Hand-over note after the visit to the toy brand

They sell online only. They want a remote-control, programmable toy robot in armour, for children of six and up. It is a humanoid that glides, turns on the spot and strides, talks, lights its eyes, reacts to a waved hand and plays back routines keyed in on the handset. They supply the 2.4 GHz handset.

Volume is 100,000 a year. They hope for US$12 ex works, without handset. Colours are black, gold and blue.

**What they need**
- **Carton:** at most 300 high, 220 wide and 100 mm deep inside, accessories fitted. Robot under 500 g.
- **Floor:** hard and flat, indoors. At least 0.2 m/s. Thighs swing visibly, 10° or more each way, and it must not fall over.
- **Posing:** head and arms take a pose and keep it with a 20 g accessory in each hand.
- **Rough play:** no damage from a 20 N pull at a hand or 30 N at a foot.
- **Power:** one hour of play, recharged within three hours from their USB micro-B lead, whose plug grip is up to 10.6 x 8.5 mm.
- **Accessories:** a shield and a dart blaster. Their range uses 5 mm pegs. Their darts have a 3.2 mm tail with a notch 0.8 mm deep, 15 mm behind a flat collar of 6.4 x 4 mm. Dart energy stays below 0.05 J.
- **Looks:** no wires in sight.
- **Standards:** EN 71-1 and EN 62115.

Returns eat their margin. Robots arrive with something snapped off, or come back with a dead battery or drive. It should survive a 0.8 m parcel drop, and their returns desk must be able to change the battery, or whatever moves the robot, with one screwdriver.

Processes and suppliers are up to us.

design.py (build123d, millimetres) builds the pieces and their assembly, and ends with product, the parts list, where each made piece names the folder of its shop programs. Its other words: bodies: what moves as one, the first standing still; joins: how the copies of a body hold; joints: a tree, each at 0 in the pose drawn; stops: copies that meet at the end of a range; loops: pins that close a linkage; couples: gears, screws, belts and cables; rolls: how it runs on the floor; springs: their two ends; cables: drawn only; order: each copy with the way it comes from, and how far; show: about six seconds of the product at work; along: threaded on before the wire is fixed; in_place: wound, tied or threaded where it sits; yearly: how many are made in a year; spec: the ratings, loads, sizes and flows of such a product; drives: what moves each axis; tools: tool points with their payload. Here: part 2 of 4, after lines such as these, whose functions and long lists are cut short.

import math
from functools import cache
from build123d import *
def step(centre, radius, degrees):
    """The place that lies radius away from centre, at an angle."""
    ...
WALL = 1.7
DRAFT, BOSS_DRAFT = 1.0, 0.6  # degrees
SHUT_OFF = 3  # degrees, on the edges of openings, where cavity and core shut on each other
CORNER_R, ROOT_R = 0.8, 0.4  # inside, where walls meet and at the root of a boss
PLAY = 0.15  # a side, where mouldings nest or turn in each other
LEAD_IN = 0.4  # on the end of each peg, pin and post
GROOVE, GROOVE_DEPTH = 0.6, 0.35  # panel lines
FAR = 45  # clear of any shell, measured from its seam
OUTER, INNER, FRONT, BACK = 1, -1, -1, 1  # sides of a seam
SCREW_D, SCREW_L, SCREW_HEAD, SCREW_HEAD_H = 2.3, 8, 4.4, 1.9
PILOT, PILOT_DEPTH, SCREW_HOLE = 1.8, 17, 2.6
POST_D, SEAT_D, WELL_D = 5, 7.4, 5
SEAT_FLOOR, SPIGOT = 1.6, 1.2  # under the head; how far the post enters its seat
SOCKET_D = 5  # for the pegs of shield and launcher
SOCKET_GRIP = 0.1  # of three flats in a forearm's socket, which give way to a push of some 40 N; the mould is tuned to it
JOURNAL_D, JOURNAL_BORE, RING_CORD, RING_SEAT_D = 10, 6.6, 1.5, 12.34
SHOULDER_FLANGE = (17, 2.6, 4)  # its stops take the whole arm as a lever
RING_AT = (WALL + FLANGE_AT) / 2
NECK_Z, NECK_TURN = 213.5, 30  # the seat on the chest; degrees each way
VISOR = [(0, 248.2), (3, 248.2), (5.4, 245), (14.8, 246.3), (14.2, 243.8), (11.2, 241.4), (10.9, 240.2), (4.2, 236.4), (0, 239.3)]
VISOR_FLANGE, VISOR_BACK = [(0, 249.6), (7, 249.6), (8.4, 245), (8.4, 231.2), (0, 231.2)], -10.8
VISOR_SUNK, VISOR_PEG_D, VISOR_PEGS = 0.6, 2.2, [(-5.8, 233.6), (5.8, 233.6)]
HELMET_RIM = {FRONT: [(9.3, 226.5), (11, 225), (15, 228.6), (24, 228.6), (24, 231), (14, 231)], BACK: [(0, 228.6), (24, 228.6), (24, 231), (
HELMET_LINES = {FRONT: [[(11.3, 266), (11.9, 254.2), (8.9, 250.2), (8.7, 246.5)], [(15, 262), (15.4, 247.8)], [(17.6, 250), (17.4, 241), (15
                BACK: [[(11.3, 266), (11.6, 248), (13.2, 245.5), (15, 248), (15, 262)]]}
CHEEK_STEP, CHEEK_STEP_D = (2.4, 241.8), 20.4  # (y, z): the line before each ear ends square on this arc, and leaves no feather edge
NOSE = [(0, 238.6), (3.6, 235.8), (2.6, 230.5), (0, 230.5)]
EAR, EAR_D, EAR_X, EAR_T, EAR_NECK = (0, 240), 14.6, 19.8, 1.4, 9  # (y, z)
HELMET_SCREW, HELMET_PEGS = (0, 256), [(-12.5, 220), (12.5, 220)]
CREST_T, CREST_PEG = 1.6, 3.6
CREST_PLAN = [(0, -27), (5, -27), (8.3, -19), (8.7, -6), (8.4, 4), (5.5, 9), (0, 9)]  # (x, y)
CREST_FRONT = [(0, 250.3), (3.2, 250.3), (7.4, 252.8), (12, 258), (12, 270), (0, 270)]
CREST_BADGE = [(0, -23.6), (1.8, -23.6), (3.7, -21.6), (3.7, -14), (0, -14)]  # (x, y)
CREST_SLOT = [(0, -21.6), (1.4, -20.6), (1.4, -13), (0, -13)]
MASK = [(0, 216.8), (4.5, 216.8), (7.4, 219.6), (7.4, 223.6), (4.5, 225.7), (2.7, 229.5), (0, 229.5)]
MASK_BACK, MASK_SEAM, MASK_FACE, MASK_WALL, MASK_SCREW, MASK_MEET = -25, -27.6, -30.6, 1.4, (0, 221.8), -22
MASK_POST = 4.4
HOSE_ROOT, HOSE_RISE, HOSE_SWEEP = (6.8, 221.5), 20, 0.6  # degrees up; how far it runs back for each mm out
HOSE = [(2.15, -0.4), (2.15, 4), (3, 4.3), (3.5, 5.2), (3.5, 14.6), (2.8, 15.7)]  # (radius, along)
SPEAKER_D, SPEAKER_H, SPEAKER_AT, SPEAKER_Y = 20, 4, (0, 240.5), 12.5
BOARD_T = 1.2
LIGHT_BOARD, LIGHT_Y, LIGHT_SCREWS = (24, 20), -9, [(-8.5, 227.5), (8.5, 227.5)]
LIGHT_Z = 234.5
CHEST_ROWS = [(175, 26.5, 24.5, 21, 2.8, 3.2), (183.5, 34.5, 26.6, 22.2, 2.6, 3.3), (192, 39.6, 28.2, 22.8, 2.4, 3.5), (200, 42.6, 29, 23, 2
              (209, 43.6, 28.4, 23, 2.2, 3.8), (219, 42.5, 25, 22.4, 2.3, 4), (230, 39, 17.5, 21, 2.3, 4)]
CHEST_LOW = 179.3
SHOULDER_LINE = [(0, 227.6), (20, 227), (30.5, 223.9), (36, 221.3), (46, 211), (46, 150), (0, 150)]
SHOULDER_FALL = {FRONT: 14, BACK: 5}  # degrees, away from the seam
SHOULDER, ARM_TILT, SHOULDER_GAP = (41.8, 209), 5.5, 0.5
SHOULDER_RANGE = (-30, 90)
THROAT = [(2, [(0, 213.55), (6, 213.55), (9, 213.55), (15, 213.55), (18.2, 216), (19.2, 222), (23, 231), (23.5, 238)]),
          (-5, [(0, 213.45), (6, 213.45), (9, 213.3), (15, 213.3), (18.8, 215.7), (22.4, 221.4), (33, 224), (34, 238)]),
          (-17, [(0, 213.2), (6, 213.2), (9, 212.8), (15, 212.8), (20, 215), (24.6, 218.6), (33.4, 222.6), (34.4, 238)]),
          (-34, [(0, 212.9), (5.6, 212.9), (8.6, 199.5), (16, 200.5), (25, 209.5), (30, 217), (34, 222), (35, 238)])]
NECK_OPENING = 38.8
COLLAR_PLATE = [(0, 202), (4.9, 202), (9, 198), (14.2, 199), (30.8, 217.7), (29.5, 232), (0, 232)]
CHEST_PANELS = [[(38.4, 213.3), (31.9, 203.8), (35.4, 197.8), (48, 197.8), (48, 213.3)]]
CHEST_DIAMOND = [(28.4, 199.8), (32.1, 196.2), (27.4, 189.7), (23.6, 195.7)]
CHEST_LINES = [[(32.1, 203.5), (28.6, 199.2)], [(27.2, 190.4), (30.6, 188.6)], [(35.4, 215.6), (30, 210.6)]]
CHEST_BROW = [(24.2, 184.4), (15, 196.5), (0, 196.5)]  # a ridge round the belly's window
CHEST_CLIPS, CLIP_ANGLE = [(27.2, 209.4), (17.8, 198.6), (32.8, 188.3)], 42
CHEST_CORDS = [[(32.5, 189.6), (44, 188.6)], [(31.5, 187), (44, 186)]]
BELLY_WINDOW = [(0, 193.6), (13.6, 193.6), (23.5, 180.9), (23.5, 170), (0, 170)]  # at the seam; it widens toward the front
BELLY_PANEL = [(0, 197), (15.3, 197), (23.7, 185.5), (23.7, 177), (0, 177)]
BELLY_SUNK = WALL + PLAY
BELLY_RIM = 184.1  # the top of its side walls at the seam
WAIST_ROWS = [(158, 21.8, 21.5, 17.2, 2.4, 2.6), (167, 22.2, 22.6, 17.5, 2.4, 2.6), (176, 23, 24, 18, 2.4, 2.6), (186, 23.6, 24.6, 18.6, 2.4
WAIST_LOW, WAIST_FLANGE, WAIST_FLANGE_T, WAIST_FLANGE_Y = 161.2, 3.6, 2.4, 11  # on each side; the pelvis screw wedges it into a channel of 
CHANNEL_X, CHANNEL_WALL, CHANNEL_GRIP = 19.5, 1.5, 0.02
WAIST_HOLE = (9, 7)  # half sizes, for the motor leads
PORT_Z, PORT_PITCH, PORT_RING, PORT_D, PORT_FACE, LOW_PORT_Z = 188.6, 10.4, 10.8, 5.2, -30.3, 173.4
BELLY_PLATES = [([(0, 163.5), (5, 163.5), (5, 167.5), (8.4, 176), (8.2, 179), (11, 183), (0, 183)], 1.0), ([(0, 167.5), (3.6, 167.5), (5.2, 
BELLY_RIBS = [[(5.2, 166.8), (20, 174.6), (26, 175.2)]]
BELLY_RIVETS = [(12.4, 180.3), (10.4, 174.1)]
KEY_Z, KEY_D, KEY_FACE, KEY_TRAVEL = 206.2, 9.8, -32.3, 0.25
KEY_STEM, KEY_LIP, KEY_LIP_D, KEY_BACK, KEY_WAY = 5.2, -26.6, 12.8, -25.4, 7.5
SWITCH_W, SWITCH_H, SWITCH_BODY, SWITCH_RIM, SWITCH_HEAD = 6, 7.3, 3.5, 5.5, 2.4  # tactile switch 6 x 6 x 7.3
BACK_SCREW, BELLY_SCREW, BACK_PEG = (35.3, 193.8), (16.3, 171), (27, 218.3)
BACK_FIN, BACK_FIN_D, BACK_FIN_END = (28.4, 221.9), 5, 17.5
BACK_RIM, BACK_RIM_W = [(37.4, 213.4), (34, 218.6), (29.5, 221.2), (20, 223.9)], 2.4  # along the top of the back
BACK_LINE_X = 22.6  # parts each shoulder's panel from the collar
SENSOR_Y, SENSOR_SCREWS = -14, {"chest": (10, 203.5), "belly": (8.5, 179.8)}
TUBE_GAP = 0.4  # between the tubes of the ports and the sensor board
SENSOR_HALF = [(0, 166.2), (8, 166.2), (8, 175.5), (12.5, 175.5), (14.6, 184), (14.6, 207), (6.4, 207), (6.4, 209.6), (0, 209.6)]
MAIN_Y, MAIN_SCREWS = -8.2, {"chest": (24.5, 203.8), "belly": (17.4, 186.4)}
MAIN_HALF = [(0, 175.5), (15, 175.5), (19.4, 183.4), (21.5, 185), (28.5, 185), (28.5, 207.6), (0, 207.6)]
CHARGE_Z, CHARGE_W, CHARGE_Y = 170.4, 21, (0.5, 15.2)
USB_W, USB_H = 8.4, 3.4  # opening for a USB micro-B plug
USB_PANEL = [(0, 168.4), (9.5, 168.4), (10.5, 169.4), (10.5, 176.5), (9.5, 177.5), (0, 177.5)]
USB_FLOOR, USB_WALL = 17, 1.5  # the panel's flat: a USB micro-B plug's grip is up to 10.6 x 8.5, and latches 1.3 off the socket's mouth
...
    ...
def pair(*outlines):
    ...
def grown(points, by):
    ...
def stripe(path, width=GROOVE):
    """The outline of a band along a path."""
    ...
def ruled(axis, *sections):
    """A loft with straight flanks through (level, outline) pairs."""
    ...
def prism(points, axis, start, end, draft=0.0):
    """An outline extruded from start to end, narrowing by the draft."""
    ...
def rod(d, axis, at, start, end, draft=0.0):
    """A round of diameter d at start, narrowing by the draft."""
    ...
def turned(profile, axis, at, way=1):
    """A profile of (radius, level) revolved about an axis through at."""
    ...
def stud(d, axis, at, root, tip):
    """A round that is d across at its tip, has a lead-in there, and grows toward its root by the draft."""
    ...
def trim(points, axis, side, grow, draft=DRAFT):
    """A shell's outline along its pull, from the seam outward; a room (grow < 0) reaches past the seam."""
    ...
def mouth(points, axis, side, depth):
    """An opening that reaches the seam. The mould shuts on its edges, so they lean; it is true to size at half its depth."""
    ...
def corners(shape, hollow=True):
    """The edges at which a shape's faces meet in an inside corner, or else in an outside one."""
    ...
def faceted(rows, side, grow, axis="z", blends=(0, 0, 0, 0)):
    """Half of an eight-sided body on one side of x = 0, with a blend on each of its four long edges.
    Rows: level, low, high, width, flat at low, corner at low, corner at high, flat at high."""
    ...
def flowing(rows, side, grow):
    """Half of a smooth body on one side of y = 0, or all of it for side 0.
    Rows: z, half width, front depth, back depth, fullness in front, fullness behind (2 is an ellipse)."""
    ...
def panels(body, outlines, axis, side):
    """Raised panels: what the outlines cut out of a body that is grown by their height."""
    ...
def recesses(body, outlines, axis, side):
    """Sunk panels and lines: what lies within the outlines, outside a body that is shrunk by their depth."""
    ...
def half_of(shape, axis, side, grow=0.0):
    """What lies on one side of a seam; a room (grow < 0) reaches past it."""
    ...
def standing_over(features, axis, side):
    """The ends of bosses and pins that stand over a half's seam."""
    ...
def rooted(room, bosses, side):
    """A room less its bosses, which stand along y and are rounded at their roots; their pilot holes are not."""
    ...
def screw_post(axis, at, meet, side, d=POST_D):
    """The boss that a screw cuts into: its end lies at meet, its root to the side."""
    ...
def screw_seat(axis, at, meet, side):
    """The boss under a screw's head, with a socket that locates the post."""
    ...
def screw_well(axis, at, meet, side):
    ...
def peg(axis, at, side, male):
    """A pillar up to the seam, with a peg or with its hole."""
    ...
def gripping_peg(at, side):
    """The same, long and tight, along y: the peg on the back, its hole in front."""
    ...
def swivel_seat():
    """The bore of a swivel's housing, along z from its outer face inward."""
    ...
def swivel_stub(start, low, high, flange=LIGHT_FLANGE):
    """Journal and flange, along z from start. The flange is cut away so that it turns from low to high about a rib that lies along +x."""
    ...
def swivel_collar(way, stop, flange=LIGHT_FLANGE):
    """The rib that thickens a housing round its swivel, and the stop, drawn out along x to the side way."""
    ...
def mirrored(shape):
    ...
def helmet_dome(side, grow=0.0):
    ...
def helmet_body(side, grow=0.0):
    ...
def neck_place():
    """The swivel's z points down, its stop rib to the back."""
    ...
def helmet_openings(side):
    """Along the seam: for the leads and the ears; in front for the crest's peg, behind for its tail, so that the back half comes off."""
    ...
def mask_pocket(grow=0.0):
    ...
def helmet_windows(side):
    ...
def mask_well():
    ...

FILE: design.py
def helmet_half(side):
    inside = [peg("y", at, side, side == BACK) for at in HELMET_PEGS]
    pads = [turned([(EAR_NECK / 2 - 1, 18.4), (EAR_D / 2 - 0.2, 16.6), (EAR_D / 2 - 0.2, EAR_X - 0.1), (EAR_NECK / 2 - 1, EAR_X)], "x", EAR, way) for way in (1, -1)]
    with BuildPart() as half:
        add(helmet_body(side))
        add([half_of(shape, "y", side) for shape in (swivel_stub(-1, -NECK_TURN, NECK_TURN).moved(neck_place()), *pads)])
        if side == FRONT:
            add(panels(helmet_dome(side, 0.7), [*pair(HELMET_RIM[side]), whole(NOSE)], "y", side))
            add(prism(mask_pocket(-0.1), "y", -15, MASK_BACK - 0.9, BOSS_DRAFT))  # carries the mask
            inside += [screw_post("y", HELMET_SCREW, SPIGOT + 1.2, FRONT), *(screw_post("y", at, LIGHT_Y, FRONT) for at in LIGHT_SCREWS)]
            inside += [rod(VISOR_PEG_D, "y", at, -14.5, -30, -BOSS_DRAFT) for at in VISOR_PEGS]
        else:
            add(panels(helmet_dome(side, 0.7), [whole(HELMET_RIM[side])], "y", side))
            seat = turned([(SPEAKER_D / 2 + 0.15, SPEAKER_Y - 1.5), (SPEAKER_D / 2 + 1.3, SPEAKER_Y - 1.5), (SPEAKER_D / 2 + 1.5, 25), (SPEAKER_D / 2 - 1.4, 25),
                           (SPEAKER_D / 2 - 1.2, SPEAKER_Y), (SPEAKER_D / 2 + 0.1, SPEAKER_Y)], "y", SPEAKER_AT)
            web = prism(oblong(-2.5, 2.5, SPEAKER_AT[1] + SPEAKER_D / 2 + 0.5, HELMET_SCREW[1] - WELL_D / 2), "y", SPEAKER_Y - 1.4, FAR, -BOSS_DRAFT)
            inside += [screw_seat("y", HELMET_SCREW, SPIGOT + 1.2, BACK), seat, web]
        lines = recesses(helmet_dome(side, -GROOVE_DEPTH), pair(*map(stripe, HELMET_LINES[side])), "y", side)
        add([line - rod(CHEEK_STEP_D, "x", CHEEK_STEP, -FAR, FAR) for line in lines] if side == FRONT else lines, mode=Mode.SUBTRACT)
        add(helmet_body(side, -WALL) - inside, mode=Mode.SUBTRACT)
        add(standing_over(inside, "y", side))
        add(helmet_openings(side), mode=Mode.SUBTRACT)
        add(helmet_windows(side), mode=Mode.SUBTRACT)
        if side == FRONT:
            add([mask_well(), rod(SCREW_HOLE, "y", MASK_SCREW, MASK_MEET - 1, MASK_MEET + 3)], mode=Mode.SUBTRACT)
    return half.part


def make_helmet_front():
    return helmet_half(FRONT)


def make_helmet_back():
    return helmet_half(BACK)


def make_crest():
    with BuildPart() as crest:
        add(helmet_dome(0, CREST_T))
        add(helmet_dome(0, CREST_T + 0.7) & (prism(whole(CREST_BADGE), "z", 250, 270, DRAFT) - prism(whole(CREST_SLOT), "z", 250, 270, -DRAFT)))
        add(prism(whole(CREST_PLAN), "z", 245, 270, DRAFT), mode=Mode.INTERSECT)
        add(prism(whole(CREST_FRONT), "y", 20, -FAR), mode=Mode.INTERSECT)
        add(helmet_dome(0, 0.05), mode=Mode.SUBTRACT)
        add(rod(CREST_PEG, "z", (0, 0), 264, 261, BOSS_DRAFT))
    return crest.part


def make_visor():
    with BuildPart() as visor:
        add(helmet_dome(FRONT, -VISOR_SUNK) & prism(grown(whole(VISOR), -0.05), "y", VISOR_BACK, -30, BOSS_DRAFT))
        add(helmet_dome(FRONT, -WALL - 0.1) & prism(whole(VISOR_FLANGE), "y", VISOR_BACK, -30, BOSS_DRAFT))
        add(helmet_dome(FRONT, -WALL - 1.4), mode=Mode.SUBTRACT)
        add([rod(VISOR_PEG_D + PLAY, "y", at, -14.5, -30, -BOSS_DRAFT) for at in VISOR_PEGS], mode=Mode.SUBTRACT)
    return visor.part


def make_ear():
    """Along z; its spigot is glued into the helmet's seam."""
    with BuildPart() as ear:
        with BuildSketch(Plane.XZ):
            Polygon((0, 0), (EAR_NECK / 2 - 1.3, 0), (EAR_NECK / 2 - 1.2, -2), (EAR_NECK / 2 - 0.2, -2), (EAR_NECK / 2, -1.6), (EAR_NECK / 2, 0), (EAR_D / 2, 0),
                    (EAR_D / 2, EAR_T - 0.5), (EAR_D / 2 - 0.7, EAR_T), (0, EAR_T), align=None)
        revolve(axis=Axis.Z)
        with BuildSketch(Plane.XY.offset(EAR_T)):
            Circle(EAR_D / 2 - 1.3)
            Circle(EAR_D / 2 - 2.3, mode=Mode.SUBTRACT)
            Rectangle(EAR_D - 4, 1.2)
            Rectangle(1.2, EAR_D - 4)
            Circle(1.6)
        extrude(amount=0.4)
    return ear.part


def hose_point(along, back=0.0, up=0.0):
    """A point by the left hose's line, which is swept back without turning its sections."""
    x, z = step(step(HOSE_ROOT, along, HOSE_RISE), up, HOSE_RISE + 90)
    return Vector(x, MASK_SEAM + along * HOSE_SWEEP + back, z)


def behind_hose(start, end, half, front):
    return Solid.make_loft([Wire.make_polygon([hose_point(along, *p) for p in ((front, -half), (40, -half - 0.5), (40, half + 0.5), (front, half))]) for along in (start, end)], ruled=True)


def make_mask():
    across = hose_point(1, -HOSE_SWEEP) - hose_point(0)
    hose = Solid.make_loft([Wire.make_circle(r, Plane(hose_point(along), x_dir=(0, 1, 0), z_dir=across)).rotate(Axis(hose_point(along), across), 40) for r, along in HOSE], ruled=True)
    core = behind_hose(6.4, 13.4, 1.2, -1.2)
    with BuildPart() as mask:
        add(ruled("y", (MASK_BACK, grown(whole(MASK), -0.1)), (MASK_SEAM, whole(MASK)), (MASK_FACE + 1.4, grown(whole(MASK), -0.2)), (MASK_FACE, grown(whole(MASK), -1.3))))
        add(prism(whole([(0, 218), (3.6, 218), (4.2, 220.5), (2.6, 224.8), (0, 224.8)]), "y", MASK_FACE + 0.5, MASK_FACE - 0.8, 20))
        add([prism(oblong(-2.2, 2.2, z, z + 0.7), "y", MASK_FACE - 0.4, -FAR) for z in (219.4, 221.2, 223)], mode=Mode.SUBTRACT)  # breathing slits
        add([hose - core, (hose - core).mirror(Plane.YZ)])
        add(prism(mask_pocket(), "y", MASK_BACK + 0.01, MASK_FACE + 1.6, DRAFT), mode=Mode.SUBTRACT)
        add(rod(MASK_POST, "y", MASK_SCREW, MASK_MEET, MASK_FACE + 1, -BOSS_DRAFT))
        add(rod(PILOT, "y", MASK_SCREW, MASK_MEET, MASK_FACE + 1.4, BOSS_DRAFT), mode=Mode.SUBTRACT)
    return mask.part


def bare_board(outline, holes=()):
    with BuildPart() as board:
        with BuildSketch():
            Polygon(*outline, align=None)
            if holes:
                with Locations(list(holes)):
                    Circle(SCREW_HOLE / 2, mode=Mode.SUBTRACT)
        extrude(amount=BOARD_T, dir=(0, 0, 1))
    return board.part


LIGHT_OUTLINE = oblong(-LIGHT_BOARD[0] / 2, LIGHT_BOARD[0] / 2, -LIGHT_BOARD[1] / 2, LIGHT_BOARD[1] / 2)
LIGHT_HOLES = [(x, z - LIGHT_Z) for x, z in LIGHT_SCREWS]


def make_light_board():
    return bare_board(LIGHT_OUTLINE, LIGHT_HOLES)


def make_speaker():
    """Its rim's front lies on z = 0."""
    with BuildPart() as speaker:
        with BuildSketch(Plane.XZ):
            Polygon((0, -1), (2.5, -1.4), (SPEAKER_D / 2 - 1.5, -0.5), (SPEAKER_D / 2 - 1.5, 0), (SPEAKER_D / 2, 0), (SPEAKER_D / 2, -1.1), (SPEAKER_D / 2 - 2, -2.5),
                    (5, -2.5), (5, -SPEAKER_H), (0, -SPEAKER_H), align=None)
        revolve(axis=Axis.Z)
        with Locations((0, 6.5, -2.8)):
            Box(6, 2.4, 0.6)  # solder tags
    return speaker.part


# ======== Trunk


def arm_place(hand=1):
    """On the shoulder's axis, at the guard's inner face."""
    return Pos(hand * SHOULDER[0], 0, SHOULDER[1]) * Rot(0, -hand * ARM_TILT, 0)


def shoulder_place():
    """The left swivel's z points inward, its stop rib to the front."""
    return arm_place() * Plane((-SHOULDER_GAP, 0, 0), x_dir=(0, -1, 0), z_dir=(-1, 0, 0)).location


def both_hands(shapes):
    return [*shapes, *(shape.mirror(Plane.YZ) for shape in shapes)]


def both_sides(places):
    return [(way * x, z) for x, z in places for way in (1, -1)]


@cache
def chest_loft(side, grow=0.0):
    return flowing(CHEST_ROWS, side, grow)


@cache
def chest_body(side, grow=0.0, rise=0.0):
    """rise swells the curved faces, and the slopes of the shoulders by 0.4 of it, for what is raised on them."""
    flank = [(SHOULDER[0] - SHOULDER_GAP - (z - SHOULDER[1]) * slope(ARM_TILT), z) for z in (CHEST_LOW, 240)]
    body = chest_loft(side, grow + rise) & trim(whole(flank), "y", side, grow)
    body &= trim(whole(SHOULDER_LINE[:-1]), "y", side, grow + rise * 0.4, SHOULDER_FALL[side])
    if side == FRONT:
        body -= ruled("y", *((y, grown(whole(half), -grow * (1 if y > -20 else 1.3))) for y, half in THROAT))
    return body


@cache
def waist_body(side, grow=0.0):
    """Its room is rounded where wall and floor meet."""
    body = (flowing(WAIST_ROWS, side, grow) & trim(oblong(-40, 40, WAIST_LOW, CHEST_LOW + 4 + 2 * max(-grow, 0)), "y", side, grow, BOSS_DRAFT)).solid()
    return body.fillet(CORNER_R, [edge for edge in body.faces().sort_by(Axis.Z)[0].edges() if side * edge.center().Y > 1]) if grow < 0 else body


def waist_wedge(side, grow, start, end):
    """The level of the waist's flanges, which thin away from the seam by the draft."""
    grow += abs(start) * slope(BOSS_DRAFT)
    return prism(oblong(-FAR, FAR, WAIST_LOW + 0.15 - grow, WAIST_LOW + 0.15 + WAIST_FLANGE_T + grow), "y", side * start, side * end, BOSS_DRAFT)


def waist_flanges(side):
    return flowing(WAIST_ROWS, side, WAIST_FLANGE) & waist_wedge(side, 0, 0, WAIST_FLANGE_Y)


def waist_hole(side):
    return mouth(oblong(-WAIST_HOLE[0], WAIST_HOLE[0], WAIST_LOW - FAR, WAIST_LOW + 3), "y", side, WAIST_HOLE[1])


def swivel_bores():
    return [swivel_seat().moved(neck_place()), *both_hands([swivel_seat().moved(shoulder_place())])]


def swivel_ribs(side):
    neck = [rib.moved(neck_place()) for rib in swivel_collar(side, side == BACK)]
    return neck + both_hands([rib.moved(shoulder_place()) for rib in swivel_collar(-side, side == FRONT, SHOULDER_FLANGE)])


def hexagon(d):
    return [step((0, KEY_Z), d / 2, 60 * k) for k in range(6)]


def key_hole():
    """Runs on inside, as far as the key is pushed forward when it is fitted; there it narrows, as the mould shuts on it."""
    hole, end = hexagon(KEY_D + 0.9), KEY_BACK + KEY_WAY + 0.3
    return ruled("y", (end, grown(hole, (KEY_LIP - end) * slope(SHUT_OFF))), (KEY_LIP, hole), (-FAR, grown(hole, (FAR + KEY_LIP) * slope(BOSS_DRAFT))))


def belly_window():
    return prism(whole(BELLY_WINDOW), "y", 0.5, -FAR, -SHUT_OFF)


def clip_outlines(at, across, along):
    return [step(step(at, a * along / 2, CLIP_ANGLE), b * across / 2, CLIP_ANGLE + 90) for a, b in ((-1, -1), (1, -1), (1, 1), (-1, 1))]


def make_chest():
    inside = swivel_ribs(FRONT) + [screw_post("y", at, SPIGOT, FRONT) for at in both_sides([BACK_SCREW])] + [gripping_peg(at, FRONT) for at in both_sides([BACK_PEG])]
    inside += [screw_post("y", at, y, FRONT) for y, screws in ((SENSOR_Y, SENSOR_SCREWS), (MAIN_Y, MAIN_SCREWS)) for at in both_sides([screws["chest"]])]
    with BuildPart() as chest:
        add(chest_body(FRONT))
        add(panels(chest_body(FRONT, 0, 1.5), [whole(COLLAR_PLATE)], "y", FRONT))
        add(panels(chest_body(FRONT, 0, 0.5), pair(*CHEST_PANELS), "y", FRONT))
        add(panels(chest_loft(FRONT, 1.0), pair(*(clip_outlines(at, 5.4, 3.2) for at in CHEST_CLIPS), *(stripe(cord, 1.5) for cord in CHEST_CORDS)), "y", FRONT))
        add(panels(chest_loft(FRONT, 0.5), [stripe(CHEST_BROW[:-1] + flipped(CHEST_BROW[:-1]), 1.4)], "y", FRONT))
        add(panels(chest_loft(FRONT, 1.7), pair(*(clip_outlines(at, 2.2, 5.2) for at in CHEST_CLIPS)), "y", FRONT))
        add(prism(hexagon(KEY_D + 4.8), "y", -26.5, KEY_FACE + 1.2, 8))  # the key's housing
        add(recesses(chest_loft(FRONT, -0.5), pair(CHEST_DIAMOND), "y", FRONT), mode=Mode.SUBTRACT)
        add(recesses(chest_loft(FRONT, -GROOVE_DEPTH), pair(*map(stripe, CHEST_LINES)), "y", FRONT), mode=Mode.SUBTRACT)
        add(chest_body(FRONT, -WALL) - inside, mode=Mode.SUBTRACT)
        add(standing_over(inside, "y", FRONT))
        add([*swivel_bores(), belly_window(), key_hole()], mode=Mode.SUBTRACT)
    return chest.part


@cache
def belly_body(grow=0.0):
    panel = chest_loft(FRONT, grow - BELLY_SUNK) & trim(whole([(x, max(z, CHEST_LOW + WALL + 0.4)) for x, z in BELLY_PANEL]), "y", FRONT, grow, BOSS_DRAFT)
    if grow < 0:  # open at the top, under the chest
        low, side = CHEST_LOW + WALL + 0.4 - grow, BELLY_PANEL[2][0] + grow
        opening = prism(oblong(-side, side, low, BELLY_PANEL[0][1]), "y", 1, -FAR, BOSS_DRAFT) + prism(oblong(-FAR, FAR, BELLY_RIM, BELLY_RIM + FAR), "y", 1, -FAR, SHUT_OFF)
        panel = chest_loft(FRONT, grow - BELLY_SUNK) & opening
    return waist_body(FRONT, grow) + panel


PORTS = [(k * PORT_PITCH, PORT_Z) for k in (-1, 0, 1)]


def port_mouths():
    return [rod(PORT_D + 1.8, "y", at, PORT_FACE + 0.9, -FAR, -10) for at in PORTS] + [rod(PORT_D + 0.6, "y", (0, LOW_PORT_Z), -23.4, -FAR, -DRAFT)]


def port_tubes():
    return [rod(PORT_D + 2.4, "y", at, SENSOR_Y, PORT_FACE + 2.4, 1.5) for at in PORTS]


def make_belly():
    posts = [screw_post("y", at, y, FRONT) for y, screw in ((SPIGOT, BELLY_SCREW), (SENSOR_Y, SENSOR_SCREWS["belly"])) for at in both_sides([screw])]
    posts += [rod(2.4, "y", (way * (CHARGE_W / 2 - 0.4), CHARGE_Z + BOARD_T / 2), CHARGE_Y[0] - 0.1, -FAR, -BOSS_DRAFT) for way in (1, -1)]  # stops of the charging board
    inside = [screw_post("y", at, MAIN_Y, FRONT) for at in both_sides([MAIN_SCREWS["belly"]])]
    inside += [rod(PORT_RING - 0.8, "y", at, SENSOR_Y - TUBE_GAP, -FAR, -1.5) for at in PORTS]  # tubes against crosstalk
    inside += [prism(oblong(x - 1.8, x + 1.8, CHEST_LOW + WALL + 1, z - PILOT), "y", MAIN_Y - 0.1, -FAR, -BOSS_DRAFT) for x, z in both_sides([MAIN_SCREWS["belly"]])]
    inside.append(prism(oblong(-PORT_PITCH, PORT_PITCH, PORT_Z - 2.8, PORT_Z + 2.8), "y", SENSOR_Y - TUBE_GAP - 0.1, -FAR, -DRAFT))
    with BuildPart() as belly:
        add(belly_body())
        add(waist_flanges(FRONT))
        for outline, height in BELLY_PLATES:
            add(panels(waist_body(FRONT, height), [whole(outline)], "y", FRONT))
        add(panels(waist_body(FRONT, 0.7), pair(*(stripe(rib, 1.8) for rib in BELLY_RIBS)), "y", FRONT))
        add([waist_body(FRONT, 0.5) & rod(1.6, "y", at, -5, -FAR) for at in both_sides(BELLY_RIVETS)])
        add([rod(PORT_RING + 0.1, "y", at, -22.5, PORT_FACE, 4) for at in PORTS])
        add(rooted(belly_body(-WALL), posts, FRONT) - inside, mode=Mode.SUBTRACT)
        add(standing_over(posts, "y", FRONT))
        add(port_tubes(), mode=Mode.SUBTRACT)
        add([rod(PORT_D, "y", at, -20, -FAR) for at in PORTS] + [rod(1.8, "y", (0, LOW_PORT_Z), -18, -FAR)], mode=Mode.SUBTRACT)
        add([*port_mouths(), waist_hole(FRONT)], mode=Mode.SUBTRACT)
    return belly.part


@cache
def back_body(grow=0.0):
    return chest_body(BACK, grow) + waist_body(BACK, grow)


def neck_opening():
    return rod(NECK_OPENING, "z", (0, 0), 221, 240)


def back_windows():
    wells = [screw_well("y", at, SPIGOT, BACK) for at in both_sides([BACK_SCREW, BELLY_SCREW])]
    z = CHARGE_Z + BOARD_T + USB_H / 2 - 0.3
    return wells + [prism(oblong(-USB_W / 2, USB_W / 2, z - USB_H / 2, z + USB_H / 2), "y", CHARGE_Y[1], FAR, -DRAFT)]

def make_back():
    inside = swivel_ribs(BACK) + [screw_seat("y", at, SPIGOT, BACK) for at in both_sides([BACK_SCREW, BELLY_SCREW])] + [gripping_peg(at, BACK) for at in both_sides([BACK_PEG])]
    inside.append(prism(oblong(-NECK_OPENING / 2, NECK_OPENING / 2, NECK_Z - WALL, NECK_Z - 0.2), "y", 0, FAR, -BOSS_DRAFT))  # shelf under the neck
    bay = oblong(-CELL_L / 2 - 0.6, CELL_L / 2 + 0.6, CELL_Z - CELL_W / 2 + 3, CELL_Z + CELL_W / 2 - 3)
    inside.append(prism(oblong(bay[0][0] - 1.2, bay[1][0] + 1.2, bay[0][1] + 1, bay[2][1] - 1), "y", CELL_PAD_Y - 2.8, FAR, -BOSS_DRAFT) - prism(bay, "y", 0, CELL_PAD_Y))
    slot = prism(oblong(-CHARGE_W / 2 - 0.2, CHARGE_W / 2 + 0.2, CHARGE_Z - 0.2, CHARGE_Z + BOARD_T + 0.2), "y", 0, CHARGE_Y[1] + 0.1, BOSS_DRAFT)
    inside += both_hands([prism(oblong(CHARGE_W / 2 - 1, CHARGE_W / 2 + 3, CHARGE_Z - 1.4, CHARGE_Z + BOARD_T + 1.4), "y", 3, FAR, -BOSS_DRAFT) - slot])
    inside.append(prism(grown(whole(USB_PANEL), 1), "y", USB_FLOOR - USB_WALL, FAR, -BOSS_DRAFT))  # keeps the wall behind the panel's flat
    with BuildPart() as back:
        add(back_body())
        add(waist_flanges(BACK))
        add([rod(BACK_FIN_D, "y", at, 0.5, BACK_FIN_END, BOSS_DRAFT) for at in both_sides([BACK_FIN])])
        add(panels(chest_loft(BACK, 1.0), pair(*(stripe(cord, 1.5) for cord in CHEST_CORDS)), "y", BACK))
        add(panels(chest_body(BACK, 0, 0.7), [stripe(BACK_RIM + flipped(BACK_RIM), BACK_RIM_W)], "y", BACK))
        add(recesses(chest_body(BACK, -GROOVE_DEPTH), pair(stripe([(BACK_LINE_X, 224.6), (BACK_LINE_X, 230)], 0.8)), "y", BACK), mode=Mode.SUBTRACT)
        add(recesses(flowing(WAIST_ROWS, BACK, -0.5) & prism(oblong(-FAR, FAR, WAIST_LOW, CHEST_LOW), "y", -1, USB_FLOOR), [whole(USB_PANEL)], "y", BACK), mode=Mode.SUBTRACT)
        add(back_body(-WALL) - inside, mode=Mode.SUBTRACT)
        add(standing_over(inside, "y", BACK))
        add([*swivel_bores(), neck_opening(), waist_hole(BACK), *back_windows()], mode=Mode.SUBTRACT)
    return back.part


def make_power_key():
    """Its stem sits on the switch's square head; its lip lies behind the chest's wall, so that it can't come out."""
    stem, grip = SENSOR_Y - SWITCH_RIM, SWITCH_HEAD / 2 - 0.02
    with BuildPart() as key:
        add(prism(hexagon(KEY_D + 0.1), "y", KEY_BACK, KEY_FACE, BOSS_DRAFT))
        add(prism(hexagon(KEY_LIP_D), "y", KEY_BACK, KEY_LIP) & prism(oblong(-KEY_D, KEY_D, KEY_Z - KEY_D, KEY_Z - 2), "y", KEY_BACK, KEY_LIP))
        add(rod(KEY_STEM, "y", (0, KEY_Z), stem, KEY_BACK, -BOSS_DRAFT))
        add([prism(oblong(-grip, grip, KEY_Z - grip, KEY_Z + grip), "y", stem, SENSOR_Y - SWITCH_H - 0.1), rod(2.2, "y", (0, KEY_Z), stem, KEY_FACE + 1.5, BOSS_DRAFT)], mode=Mode.SUBTRACT)
    return key.part


def make_switch_body():
    with BuildPart() as body:
        Box(SWITCH_W, SWITCH_W, SWITCH_BODY, align=(Align.CENTER, Align.CENTER, Align.MIN))
        with GridLocations(SWITCH_W + 1.4, 4.5, 2, 2):
            Box(1.6, 0.7, 0.3, align=(Align.CENTER, Align.CENTER, Align.MIN))
        add(rod(3.7, "z", (0, 0), SWITCH_BODY - 0.8 - KEY_TRAVEL, SWITCH_BODY), mode=Mode.SUBTRACT)
    return body.part


def make_switch_plunger():
    with BuildPart() as plunger:
        add(rod(3.5, "z", (0, 0), SWITCH_BODY - 0.8, SWITCH_RIM))
        add(prism(oblong(-SWITCH_HEAD / 2, SWITCH_HEAD / 2, -SWITCH_HEAD / 2, SWITCH_HEAD / 2), "z", SWITCH_RIM, SWITCH_H))
    return plunger.part


# Boards lie in their own x and y: the sensor board about the middle port, the main board about the cell's height, seen from behind.
SENSOR_OUTLINE = [(x, z - PORT_Z) for x, z in whole(SENSOR_HALF) if x]
SENSOR_HOLES = [(x, z - PORT_Z) for x, z in both_sides(SENSOR_SCREWS.values())]
MAIN_OUTLINE = [(x, z - CELL_Z) for x, z in whole(MAIN_HALF) if x]
MAIN_HOLES = [(x, z - CELL_Z) for x, z in both_sides(MAIN_SCREWS.values())]
# Keyed plugs: board, middle, poles, series, and the degrees by which its row is turned
SMALL_PLUG, POWER_PLUG = (1.25, 4.2), (2, 8)  # pitch and mated height: Molex PicoBlade, 1 A a contact; JST PH, 2 A
PLUGS = {"cell": ("charging", (-7.1, 5.3), 3, POWER_PLUG, 90), "out": ("charging", (7.1, 4.3), 2, POWER_PLUG, -90), "supply": ("main", (-24, -4.6), 2, POWER_PLUG, 0),
         "left motor": ("main", (-11.6, -16), 2, SMALL_PLUG, 0), "right motor": ("main", (-5.8, -16), 2, SMALL_PLUG, 0), "sensors": ("main", (8.9, -16), 7, SMALL_PLUG, 0),
         "head": ("main", (-8.25, 9.6), 4, SMALL_PLUG, 0), "ribbon": ("sensor", (0, -19.6), 7, SMALL_PLUG, 0), "light": ("light", (0, -4), 2, SMALL_PLUG, 0)}
CHARGE_OUTLINE = whole([(CHARGE_W / 2, CHARGE_Y[0]), (CHARGE_W / 2, CHARGE_Y[1] - 1.5), (CHARGE_W / 2 - 3, CHARGE_Y[1])])


def make_sensor_board():
    return bare_board(SENSOR_OUTLINE, SENSOR_HOLES)


def make_main_board():
    return bare_board(MAIN_OUTLINE, MAIN_HOLES)


def make_charging_board():
    return bare_board(CHARGE_OUTLINE)


def make_cell():
    with BuildPart() as cell:
        Box(CELL_L, CELL_T, CELL_W)
        fillet(cell.edges().filter_by(Axis.X), CELL_T * 0.3)
    return cell.part


def make_cell_tape():
    with BuildPart() as tape:
        Box(CELL_L - 7, CELL_TAPE, CELL_W - 10)
    return tape.part


# ======== Belt, pelvis and hips


@cache
def pelvis_body(side, grow=0.0, rise=0.0):
    return flowing(PELVIS_ROWS, side, grow + rise) & trim(whole(PELVIS_OUTLINE + BELT_TOP[side]), "y", side, grow, BOSS_DRAFT)


ROCKER_SWING = math.asin((HIP[1] - ROCKER_Z) * slope(STRIDE) / ROCKER_REACH)  # radians


def pelvis_openings(side):
    """Along the seam: for the waist, the hip frame, the rocker and the leads. The rocker's window ends the stride."""
    waist = flowing(WAIST_ROWS, side, PLAY + 0.1) & prism(oblong(-40, 40, WAIST_LOW - 0.1, 185), "y", -side, side * FAR)
    window = oblong(-FAR, FAR, ROCKER_Z - ROCKER_NECK / 2 - 0.25, ROCKER_Z + ROCKER_NECK / 2 + 0.25)
    if side == FRONT:
        return [waist, mouth(window, "y", side, 7.5), rod(FRAME_D - 0.2, "x", HIP, -FAR, FAR)]
    stop = HIP[0] + ROCKER_ARM[-1][1] + PELVIS_OUTLINE[2][0] * math.tan(ROCKER_SWING) + 0.02
    seats = ((HIP[0], FRAME_D / 2 - 0.1, (-HIP[0] - 1, 1.5)), (THIGH_LINK_TOP[0], FRAME_KNUCKLE / 2 + 0.1, (-1, FRAME_KNUCKLE / 2 + 0.1)))  # middle, half height there, from and to
    top = [(y + along, half - along * slope(SHUT_OFF)) for y, half, ends in seats for along in ends]
    frame = [(y, HIP[1] - z) for y, z in top] + [(y, HIP[1] + z) for y, z in top[::-1]]
    return [waist, mouth(window, "y", side, stop), prism(frame, "x", -FAR, FAR)]


def pelvis_well():
    return screw_well("y", PELVIS_SCREW, PELVIS_MEET, BACK)


def pelvis_half(side):
    inside = [peg("y", at, side, side == BACK) for at in PELVIS_PEGS]
    inside.append(screw_post("y", PELVIS_SCREW, PELVIS_MEET, FRONT) if side == FRONT else screw_seat("y", PELVIS_SCREW, PELVIS_MEET, BACK))
    half_jaw, (low, high), face = ROCKER_PIN / 2 + 1.4, ROCKER_SEAT, HIP[0] + side * PLAY
    jaw = prism(oblong(-half_jaw, half_jaw, PELVIS_OUTLINE[0][1], high), "y", face, side * FAR, -BOSS_DRAFT)
    if side == FRONT:  # it reaches over the floor of the back half
        jaw -= prism(oblong(-FAR, FAR, 0, low), "y", 0, FAR, -BOSS_DRAFT)
    inside.append(jaw - rod(ROCKER_PIN + PLAY, "z", (0, HIP[0]), ROCKER_PIN_END - 0.2, ROCKER_Z))
    channel = prism(oblong(CHANNEL_X, FAR, WAIST_LOW - 4, WAIST_LOW + WAIST_FLANGE_T + CHANNEL_WALL), "y", 0, side * FAR, -BOSS_DRAFT)
    inside += both_hands([channel - waist_wedge(side, -CHANNEL_GRIP, -1, FAR)])
    with BuildPart() as half:
        add(pelvis_body(side))
        add(panels(pelvis_body(side, 0, 0.7), [whole(BELT)], "y", side))
        if side == FRONT:
            for outline, height in PELVIS_PLATES:
                add(panels(pelvis_body(side, 0, height), [whole(outline)], "y", side))
            add([rod(1.8, "y", at, -20, -FAR) - flowing(PELVIS_ROWS, side, PELVIS_PLATES[1][1] - 0.5) for at in both_sides(BUCKLE_DIMPLES)], mode=Mode.SUBTRACT)
            slits = [oblong(-4.2 - k / 2, 4.2 + k / 2, z, z + 1.6) for k in range(PELVIS_VENTS) for z in [PELVIS_VENT_Z + k * PELVIS_VENT_PITCH]]
            add(recesses(flowing(PELVIS_ROWS, side, 0.3), slits + pair(BELT_NOTCH), "y", side), mode=Mode.SUBTRACT)
            add(recesses(flowing(PELVIS_ROWS, side, PELVIS_PLATES[0][1] - GROOVE_DEPTH), [stripe(VENT_FRAME[:-1] + flipped(VENT_FRAME[:-1]))], "y", side), mode=Mode.SUBTRACT)
        else:
            add(recesses(flowing(PELVIS_ROWS, side, -GROOVE_DEPTH), [stripe(SEAT_LINE[:-1] + flipped(SEAT_LINE[:-1]))], "y", side), mode=Mode.SUBTRACT)
        add(pelvis_body(side, -WALL) - inside, mode=Mode.SUBTRACT)
        add(standing_over(inside, "y", side))
        add(pelvis_openings(side), mode=Mode.SUBTRACT)
        if side == BACK:
            add(pelvis_well(), mode=Mode.SUBTRACT)
    return half.part


def make_pelvis_front():
    return pelvis_half(FRONT)


def make_pelvis_back():
    return pelvis_half(BACK)


def make_hip_frame():
    """The hip pins reach nearly to its middle."""
    with BuildPart() as frame:
        for way in (1, -1):
            add([rod(FRAME_D, "x", HIP, 0, way * FRAME_X, BOSS_DRAFT), rod(FRAME_KNUCKLE + 0.4, "x", THIGH_LINK_TOP, 0, way * FRAME_KNUCKLE_X, BOSS_DRAFT)])
            add(prism(oblong(HIP[0], THIGH_LINK_TOP[0], HIP[1] - 1.2, HIP[1] + 1.2), "x", 0, way * (PELVIS_OUTLINE[2][0] - WALL - 0.3), BOSS_DRAFT))
        add(turned([(0, ROCKER_PIN_END), (ROCKER_PIN / 2 - 0.3, ROCKER_PIN_END + 0.05), (ROCKER_PIN / 2, ROCKER_PIN_END + LEAD_IN), (ROCKER_PIN / 2, HIP[1] - 2), (0, HIP[1] - 2)], "z", (0, HIP[0])))
        for way in (1, -1):
            for d, at, tip, end in ((HIP_PIN_D, HIP, HIP_PIN_TIP, FRAME_X), (KNUCKLE_PIN_D, THIGH_LINK_TOP, KNUCKLE_PIN_TIP, FRAME_KNUCKLE_X)):
                add(rod(d - PIN_GRIP, "x", at, way * end, way * tip, BOSS_DRAFT), mode=Mode.SUBTRACT)
            add(rod(KNUCKLE_PIN_D - 0.8, "x", THIGH_LINK_TOP, way * KNUCKLE_PIN_TIP, way * HIP_PIN_TIP, BOSS_DRAFT), mode=Mode.SUBTRACT)
    return frame.part


def make_rocker():
    """Turns about z; a ball at each end lies in a slot of a thigh, so that the legs swing in opposition."""
    edge = whole(ROCKER_ARM[::-1])
    with BuildPart() as rocker:
        add([prism(edge + [(x, -y) for x, y in edge[::-1]], "z", 0, way * ROCKER_T / 2) for way in (1, -1)])
        add([rod(ROCKER_NECK, "x", (0, 0), way * (ROCKER_ARM[1][0] - 1), way * ROCKER_REACH) for way in (1, -1)])
        with Locations((ROCKER_REACH, 0, 0), (-ROCKER_REACH, 0, 0)):
            Sphere(ROCKER_BALL / 2, rotation=(0, 90, 0))
        add([rod(ROCKER_HUB, "z", (0, 0), 0, z - ROCKER_Z, DRAFT) for z in ROCKER_SPAN])
        add([rod(ROCKER_PIN + PLAY, "z", (0, 0), 0, z - ROCKER_Z, -BOSS_DRAFT) for z in ROCKER_SPAN], mode=Mode.SUBTRACT)
    return rocker.part


def dowel(d, length):
    with BuildPart() as pin:
        Cylinder(d / 2, length, align=(Align.CENTER, Align.CENTER, Align.MIN))
        chamfer(pin.edges().filter_by(GeomType.CIRCLE), d / 10)
    return pin.part


def pin_taper(d, length, tip=0.0):
    """(radius, level) of the part of a pin that lies in the hip frame: a plain tip for the knurl, then the taper."""
    end, lead_in = d / 2 - length * slope(BOSS_DRAFT), d / 10
    start = KNURL_L + lead_in
    return [(0, tip), (end - lead_in, tip), (end, tip + lead_in), (end, tip + KNURL_L), (end + start * slope(BOSS_DRAFT), tip + start), (d / 2, tip + length)]


def headed_pin(profile):
    with BuildPart() as pin:
        with BuildSketch(Plane.XZ):
            Polygon(*profile, align=None)
        revolve(axis=Axis.Z)
    return pin.part


KNUCKLE_PIN_PROFILE = [*pin_taper(KNUCKLE_PIN_D, FRAME_KNUCKLE_X - KNUCKLE_PIN_TIP),
                       (KNUCKLE_PIN_D / 2, KNUCKLE_PIN_L - PIN_EDGE), (KNUCKLE_PIN_D / 2 - PIN_EDGE, KNUCKLE_PIN_L), (0, KNUCKLE_PIN_L)]


def make_knuckle_pin():
    """Its tapered end is pressed into the hip frame; the other carries a thigh link."""
    return headed_pin(KNUCKLE_PIN_PROFILE)


def make_screw():
    with BuildPart() as screw:
        with BuildSketch(Plane.XZ):
            Polygon((0, -SCREW_L), (0.25, -SCREW_L), (SCREW_D / 2, 1.84 - SCREW_L), (SCREW_D / 2, 0), (SCREW_HEAD / 2, 0), (SCREW_HEAD / 2, 1.1), (1.45, SCREW_HEAD_H), (0, SCREW_HEAD_H), align=None)
        revolve(axis=Axis.Z)
        with BuildSketch(Plane.XY.offset(SCREW_HEAD_H)):  # cross recess
            Rectangle(2.4, 0.5)
            Rectangle(0.5, 2.4)
        extrude(amount=-1.1, mode=Mode.SUBTRACT)
    return screw.part


def o_ring(bore):
    with BuildPart() as ring:
        Torus((bore + RING_CORD) / 2, RING_CORD / 2)
    return ring.part


def make_swivel_ring():
    return o_ring(JOURNAL_D)


# ======== Arms


@cache
def guard_dome(side, grow=0.0):
    return flowing(GUARD_ROWS, side, grow).moved(Pos(GUARD_ORIGIN[0], 0, GUARD_ORIGIN[1]) * Rot(0, 90 + GUARD_LEAN, 0))


@cache
def guard_body(side, grow=0.0, rise=0.0):
    """Its room is open below the hem."""
    hem = GUARD_HEM if grow >= 0 else [(-grow, GUARD_SILL - 4), (44, GUARD_SILL - 4)]
    outline = prism(hem + [(44, 34), (hem[0][0], 34)], "y", -side * (grow < 0), side * FAR, BOSS_DRAFT)
    if grow < 0:
        outline += prism(oblong(-FAR, FAR, GUARD_HEM[3][1] - 3, GUARD_SILL), "y", -side, side * FAR, SHUT_OFF)
    return guard_dome(side, grow + rise) & outline


def hub_nose(start, end, play=0.0, lean=0.0):
    """Round with a flat in front, behind and below, along x. In an opening on a seam, the lower flat leans to both sides."""
    nose = rod(HUB_NOSE + 2 * play - 2 * start * slope(BOSS_DRAFT), "x", (0, 0), start, end, BOSS_DRAFT)
    half = HUB_FLATS / 2 + play - start * slope(BOSS_DRAFT)
    keel = [(0, -half * (1 + slope(lean)))] if lean else []
    return nose & prism([(-half, -half), *keel, (half, -half), (half, 9), (-half, 9)], "x", start - 1, end + 1, BOSS_DRAFT)


def arm_boss(end, play=0.0):
    """Round with two flats, along x from the arm's seam."""
    r, half = (size / 2 + ARM_HUB_WALL + play for size in (HUB_NOSE, HUB_FLATS))
    return rod(2 * r, "x", (0, 0), 0, end, BOSS_DRAFT) & prism(oblong(-half, half, -9, 9), "x", 0, end, BOSS_DRAFT)


def guard_openings():
    return [hub_nose(-FAR, WALL + 1, 0.08, SHUT_OFF), arm_boss(-ARM_HUB / 2, 0.1).moved(Pos(ARM_X, 0, 0)), rod(SOCKET_D, "z", (GUARD_SOCKET_X, 0), 14, FAR), prism(whole(GUARD_NOTCH), "x", 30, 30 + FAR)]


def guard_well():
    return screw_well("y", GUARD_SCREW, SPIGOT, BACK)


def guard_room(side):
    """What is hollow in a half. Its edges are rounded: they are the corners at which wall, rib and dome meet."""
    def over_sill(edge):
        x, y, z = edge.center()
        return side * y > 1 and z > GUARD_SILL + (x < WALL + 1)

    rib = prism(GUARD_BOX, "y", -side, side * FAR, -BOSS_DRAFT)
    bend = min(rib.edges(), key=lambda edge: (edge.center() - spot("y", side * FAR / 2, *GUARD_BOX[1])).length)
    with BuildPart() as room:
        add(guard_body(side, -WALL))
        add(rib.fillet(GUARD_BOX_R, [bend]), mode=Mode.SUBTRACT)
        fillet(corners(room.part, False).filter_by(over_sill), CORNER_R)
    return room.part


def guard_half(side):
    inside = [(screw_post if side == FRONT else screw_seat)("y", GUARD_SCREW, SPIGOT, side), peg("y", GUARD_PEG, side, side == BACK)]
    with BuildPart() as half:
        add(guard_body(side))
        for outline, height in GUARD_PLATES:
            add(panels(guard_body(side, 0, height), [outline], "y", side))
        add(panels(guard_dome(side, 1.5), [stripe(rib, GUARD_RIB_W) for rib in GUARD_RIBS], "y", side))
        add([guard_dome(side, 1.7) & rod(GUARD_EYE + 0.3, "y", rib[-1], side * 3, side * FAR, BOSS_DRAFT) for rib in GUARD_RIBS])
        add([rod(GUARD_RIVET, "y", rib[-1], side * 3, side * FAR, -BOSS_DRAFT) - guard_dome(side, 1.1) for rib in GUARD_RIBS], mode=Mode.SUBTRACT)
        add(half_of(guard_dome(side, 1.8) & prism(GUARD_PAD, "z", 8, 30), "y", side))
        add(rooted(guard_room(side), inside, side), mode=Mode.SUBTRACT)
        add(standing_over(inside, "y", side))
        add(guard_openings(), mode=Mode.SUBTRACT)
        if side == BACK:
            add(guard_well(), mode=Mode.SUBTRACT)
    return half.part


@cache
def make_left_guard_front():
    return guard_half(FRONT)


@cache
def make_left_guard_back():
    return guard_half(BACK)


def make_right_guard_front():
    return mirrored(make_left_guard_front())


def make_right_guard_back():
    return mirrored(make_left_guard_back())


def hub_place():
    return arm_place().inverse() * shoulder_place()


def hub_hollow():
    return rod(HUB_HOLLOW, "x", (0, 0), HUB_END - 1, ARM_X - 10, BOSS_DRAFT)


@cache
def make_left_shoulder_hub():
    with BuildPart() as hub:
        add(swivel_stub(RING_AT - 0.5, *SHOULDER_RANGE, SHOULDER_FLANGE).moved(hub_place()))
        add(rod(JOURNAL_D, "x", (0, 0), 0.5 - SHOULDER_GAP - RING_AT, -0.1, BOSS_DRAFT))
        add(hub_nose(-0.1, ARM_X - ARM_FLOOR / 2))
        chamfer(hub.faces().sort_by(Axis.X)[-1].edges(), LEAD_IN)
        add(hub_hollow(), mode=Mode.SUBTRACT)
        add(rod(PILOT, "x", (0, 0), ARM_X - ARM_FLOOR / 2, ARM_X - 11, BOSS_DRAFT), mode=Mode.SUBTRACT)
    return hub.part


def make_right_shoulder_hub():
    return mirrored(make_left_shoulder_hub())


def make_upper_arm():
    """x = 0 is the arm's seam. Both faces have a socket for the hub, so that it fits either arm. The tongue's flats stop the elbow."""
    y, z = ELBOW
    web = [(0.3 - ARM_WEB_W / 2, 0), (ARM_PLATE_Y[0] + 0.5, ARM_PLATE[1] - 1), (ARM_PLATE_Y[1] - 0.5, ARM_PLATE[1] - 1), (ARM_WEB_W / 2 - 0.3, 0)]
    with BuildPart() as arm:
        for way in (1, -1):
            add([prism(web, "x", 0, way * ARM_WEB / 2, DRAFT), rod(ARM_WEB_W, "x", (0, 0), 0, way * ARM_WEB / 2, DRAFT), arm_boss(way * ARM_HUB / 2)])
            add(hub_nose(ARM_X - ARM_HUB / 2 - 1, ARM_X - ARM_FLOOR / 2, 0.05).moved(Rot(0, 0, 90 + 90 * way) * Pos(-ARM_X, 0, 0)), mode=Mode.SUBTRACT)
            add(prism(oblong(-9, 9, ARM_HUB_STEP[1], 9), "x", way * ARM_HUB_STEP[0], way * FAR, -BOSS_DRAFT), mode=Mode.SUBTRACT)
            add(prism(oblong(*ARM_PLATE_Y, *ARM_PLATE), "x", 0, way * ARM_PLATE_W / 2, DRAFT))
            add(rod(2 * ELBOW_R, "x", ELBOW, 0, way * ELBOW_TONGUE, BOSS_DRAFT))
            add(prism([(y - ELBOW_R, z), (y, z), (y, z - ELBOW_R), (y + ELBOW_R, z - ELBOW_R), (y + ELBOW_R, ARM_PLATE[0] + 1), (y - ELBOW_R, ARM_PLATE[0] + 1)], "x", 0, way * ELBOW_TONGUE, SHUT_OFF))
            add([rod(ELBOW_POST + 0.25, "x", ELBOW, 0, way * ELBOW_TONGUE, -BOSS_DRAFT), rod(ELBOW_RECESS_D, "x", ELBOW, way * (ELBOW_TONGUE - ELBOW_RECESS), way * (ELBOW_TONGUE + 0.1))], mode=Mode.SUBTRACT)
            add(prism(oblong(y - 2, y + 2, z, ARM_PLATE[0] - 0.15), "x", 0, way * (ELBOW_TONGUE + 0.1), -BOSS_DRAFT), mode=Mode.SUBTRACT)  # cores out the tongue
        add(rod(SCREW_HOLE, "x", (0, 0), -FAR, FAR), mode=Mode.SUBTRACT)
    return arm.part


def make_elbow_ring():
    return o_ring(ELBOW_POST)


def wrist_place():
    """The swivel's z points up into the forearm, its stop rib outward."""
    return Pos(0, *WRIST)


@cache
def forearm_body(side, grow=0.0, rise=0.0):
    return faceted(FOREARM_ROWS[::-1], side, grow + rise, blends=FOREARM_BLENDS) & trim(FOREARM_SIDE, "x", side, grow, BOSS_DRAFT)


def forearm_wells(side):
    if side == OUTER:
        floor = SHIELD_PEG[0] - 0.4
        flats = prism([step(FOREARM_SOCKET, SOCKET_D - SOCKET_GRIP, 90 + 120 * k) for k in range(3)], "x", floor, FAR, -BOSS_DRAFT)
        return [rod(SOCKET_D + PLAY, "x", FOREARM_SOCKET, floor, FAR, -BOSS_DRAFT) & flats, rod(WELL_D, "x", (0, 0), ELBOW_CHEEK + 2, FAR, -BOSS_DRAFT)]
    return [screw_well("x", FOREARM_SCREW, -SPIGOT, INNER), screw_well("x", (0, 0), -ELBOW_CHEEK, INNER)]


def fork_gap(side):
    """Its floor is the elbow's stop: it leans as the tongue's flats do, and is hollowed where the tongue turns."""
    return prism(oblong(-8, 9, -ELBOW_R - 0.1, 9), "x", -side, side * ELBOW_CHEEK, SHUT_OFF) + rod(2 * ELBOW_R + 0.6, "x", (0, 0), -side, side * ELBOW_CHEEK, BOSS_DRAFT)

def forearm_half(side):
    inside = [(screw_post if side == OUTER else screw_seat)("x", FOREARM_SCREW, -SPIGOT, side), *(rib.moved(wrist_place()) for rib in swivel_collar(side, side == OUTER))]
    if side == OUTER:
        inside.append(rod(SOCKET_D + 2.6, "x", FOREARM_SOCKET, 4.6, FAR, -BOSS_DRAFT))
    inside += [prism(oblong(y - ELBOW_RIB[0] / 2, y + ELBOW_RIB[0] / 2, -ELBOW_R - ELBOW_RIB[1], -ELBOW_R), "x", 0, side * FAR, -BOSS_DRAFT) for y in ELBOW_LANDS]
    cheek = side * ELBOW_CHEEK
    with BuildPart() as half:
        add(forearm_body(side))
        for outline, height in FOREARM_PLATES[side]:
            add(panels(forearm_body(side, 0, height), [outline], "x", side))
        add(forearm_body(side, 0, 0.5) & prism(oblong(-20, 20, WRIST[1] + 1.5, -14), "x", 0, side * FOREARM_SPINE))  # a spine down the front and the back
        add(forearm_body(side, 0, 0.4) & prism(oblong(-20, 20, FOREARM_TICKS - 1, FOREARM_TICKS), "x", 0, side * 8))
        if side == OUTER:
            add(recesses(forearm_body(side, 0, 0.2), [stripe(slit, 0.9) for slit in FOREARM_SLITS], "x", side), mode=Mode.SUBTRACT)
        else:
            add(stud(2.2, "x", FOREARM_NUB, 2 - FOREARM_NUB_X, -FOREARM_NUB_X))
        add([rod(ELBOW_FORK_D, "x", (0, 0), cheek, side * ELBOW_FORK, 2), prism(oblong(-3.4, 3.4, -6.6, 0), "x", cheek, side * (ELBOW_FORK - 1.5), 2)])  # fork
        add(forearm_body(side, -WALL) - inside, mode=Mode.SUBTRACT)
        add(standing_over(inside, "x", side))
        add([swivel_seat().moved(wrist_place()), fork_gap(side), *forearm_wells(side)], mode=Mode.SUBTRACT)
        if side == OUTER:
            add(rod(ELBOW_POST - 0.1, "x", (0, 0), -cheek, cheek, -BOSS_DRAFT))
            add(rod(PILOT, "x", (0, 0), -cheek, cheek, BOSS_DRAFT), mode=Mode.SUBTRACT)
        else:
            add(rod(SCREW_HOLE, "x", (0, 0), 0, -FAR), mode=Mode.SUBTRACT)
    return half.part


@cache
def make_left_forearm_outer():
    return forearm_half(OUTER)


@cache
def make_left_forearm_inner():
    return forearm_half(INNER)


def make_right_forearm_outer():
    return mirrored(make_left_forearm_outer())


def make_right_forearm_inner():
    return mirrored(make_left_forearm_inner())


@cache
def fist_body(side, grow=0.0, rise=0.0):
    flat, angle = KNUCKLES[side]
    front = [(-4, FIST_LOW - 4 * slope(DRAFT)), (flat, FIST_LOW + flat * slope(DRAFT)), step((flat, FIST_LOW), 20, angle), (20, FIST_TOP - 20 * slope(DRAFT)), (-4, FIST_TOP + 4 * slope(DRAFT))]
    palm = flowing(FIST_ROWS, FRONT if side == OUTER else BACK, grow + rise).moved(Rot(0, 0, 90))
    return half_of(palm & prism([(side * x, z) for x, z in grown(front, grow)], "y", -20, 20), "x", side, grow)


def fist_openings():
    """The socket takes the peg of shield or launcher."""
    return [rod(SOCKET_D, "y", (0, FIST_BORE_Z), -FAR, 0), rod(JOURNAL_BORE, "z", (0, 0), -3, FAR)]


def fist_well():
    return screw_well("x", FIST_SCREW, -SPIGOT, INNER)


def fist_half(side):
    inside = [(screw_post if side == OUTER else screw_seat)("x", FIST_SCREW, -SPIGOT, side), peg("x", FIST_PEG, side, side == INNER)]
    inside.append(prism(oblong(-6, -4.6, FIST_BORE_Z - 4, FIST_BORE_Z + 4), "x", 0, side * FAR, -BOSS_DRAFT))  # the socket's second bearing
    fingers = [stripe([(k * FINGER_PITCH, -30), (k * FINGER_PITCH, -19.5)], 0.8) for k in (-1, 0, 1)]
    with BuildPart() as half:
        add(fist_body(side))
        add(half_of(swivel_stub(-1, -WRIST_TURN, WRIST_TURN), "x", side))
        add(recesses(fist_body(side, -0.5), fingers, "x", side), mode=Mode.SUBTRACT)
        if side == INNER:
            add(panels(fist_body(side, 0, 0.9), [THUMB], "x", side))
        else:
            add(panels(fist_body(side, 0, 0.5), [stripe([(y, z) for z in FIST_RIB_Z], 2.4) for y in FIST_RIBS], "x", side))
        add(fist_body(side, -WALL) - inside, mode=Mode.SUBTRACT)
        add(standing_over(inside, "x", side))
        add(fist_openings(), mode=Mode.SUBTRACT)
        if side == INNER:
            add(fist_well(), mode=Mode.SUBTRACT)
    return half.part


@cache
def make_left_fist_outer():
    return fist_half(OUTER)


@cache
def make_left_fist_inner():
    return fist_half(INNER)


def make_right_fist_outer():
    return mirrored(make_left_fist_outer())


def make_right_fist_inner():
    return mirrored(make_left_fist_inner())


# ======== Shield and launcher


@cache
def shield_dome(grow=0.0):
    """All that lies under the shield's face."""
    def gable(z, x):
        ridge, foot = x + grow, x + grow - 40 * SHIELD_FALL
        front = Edge.make_three_point_arc((ridge, 0, z), ((ridge + foot) / 2 + 1, -20, z), (foot, -40, z))
        return Wire([front, front.mirror(Plane.XZ), *Wire.make_polygon([(foot, -40, z), (-5, -40, z), (-5, 40, z), (foot, 40, z)], close=False).edges()])
    return Solid.make_loft([gable(z, x) for z, x in SHIELD_CROWN])


def make_shield():
    with BuildPart() as shield:
        add(shield_dome())
        add(panels(shield_dome(0.8), [whole(SHIELD_BORDER)], "x", OUTER))
        add(panels(shield_dome(1.5), map(whole, (SHIELD_EMBLEM, SHIELD_BOSS, SHIELD_KEEL)), "x", OUTER))
        add(recesses(shield_dome(-GROOVE_DEPTH), pair(stripe(SHIELD_LINE)), "x", OUTER), mode=Mode.SUBTRACT)
        add(prism(whole(SHIELD), "x", 8, 30, DRAFT), mode=Mode.INTERSECT)
        add(shield_dome(-SHIELD_T), mode=Mode.SUBTRACT)
        add([rod(SOCKET_D + 2, "x", (0, 0), SHIELD_PEG[1], SHIELD_CROWN[3][1] - 1.2, -DRAFT), stud(SOCKET_D, "x", (0, 0), *SHIELD_PEG[::-1])])
        add(rod(2.6, "x", (0, 0), SHIELD_PEG[0], SHIELD_CROWN[3][1] - 2.4, BOSS_DRAFT), mode=Mode.SUBTRACT)
    return shield.part


def bevelled(points, side, height, bevel, grow=0.0):
    """A slab from the seam outward, with a bevel round its face."""
    outline, top = grown(points, grow), height + grow
    sections = [(-side * (grow < 0), outline), (side * (top - bevel), grown(outline, -(top - bevel) * slope(DRAFT)))]
    return ruled("y", *sections, (side * top, grown(outline, -bevel * 0.6)))


@cache
def launcher_body(side, grow=0.0):
    nose = prism(oblong(-20, 20, -60, LAUNCHER_STEP - grow), "y", side * (LAUNCHER_NOSE + grow), side * FAR, -10)
    return bevelled(LAUNCHER, side, LAUNCHER_HALF, LAUNCHER_BEVEL if grow >= 0 else 0.5, grow) - nose + bevelled(LAUNCHER_HOUSING, side, LAUNCHER_HALF + 1.4, 2 if grow >= 0 else 0.8, grow)


def trigger_way(grow):
    return prism(oblong(-TRIGGER_T / 2 - grow, TRIGGER_T / 2 + grow, TRIGGER_Z - TRIGGER_W / 2 - grow, TRIGGER_Z + TRIGGER_W / 2 + grow), "x", 5, 20)


def launcher_openings():
    return [trigger_way(PLAY), rod(2 * MUZZLE[0][0] + 0.2, "z", (0, 0), MUZZLE_SEAT - FAR, MUZZLE_SEAT + MUZZLE[0][1] + 0.2)]


def launcher_wells():
    return [screw_well("y", at, -LAUNCHER_MEET, FRONT) for at in LAUNCHER_SCREWS]


def launcher_peg_bore():
    return rod(1.6, "x", (0, 0), LAUNCHER_PEG_ROOT - 1.5, -FAR, -DRAFT)


def launcher_peg_notch():
    return rod(SOCKET_D + 0.3, "x", (0, 0), -12, -FAR)
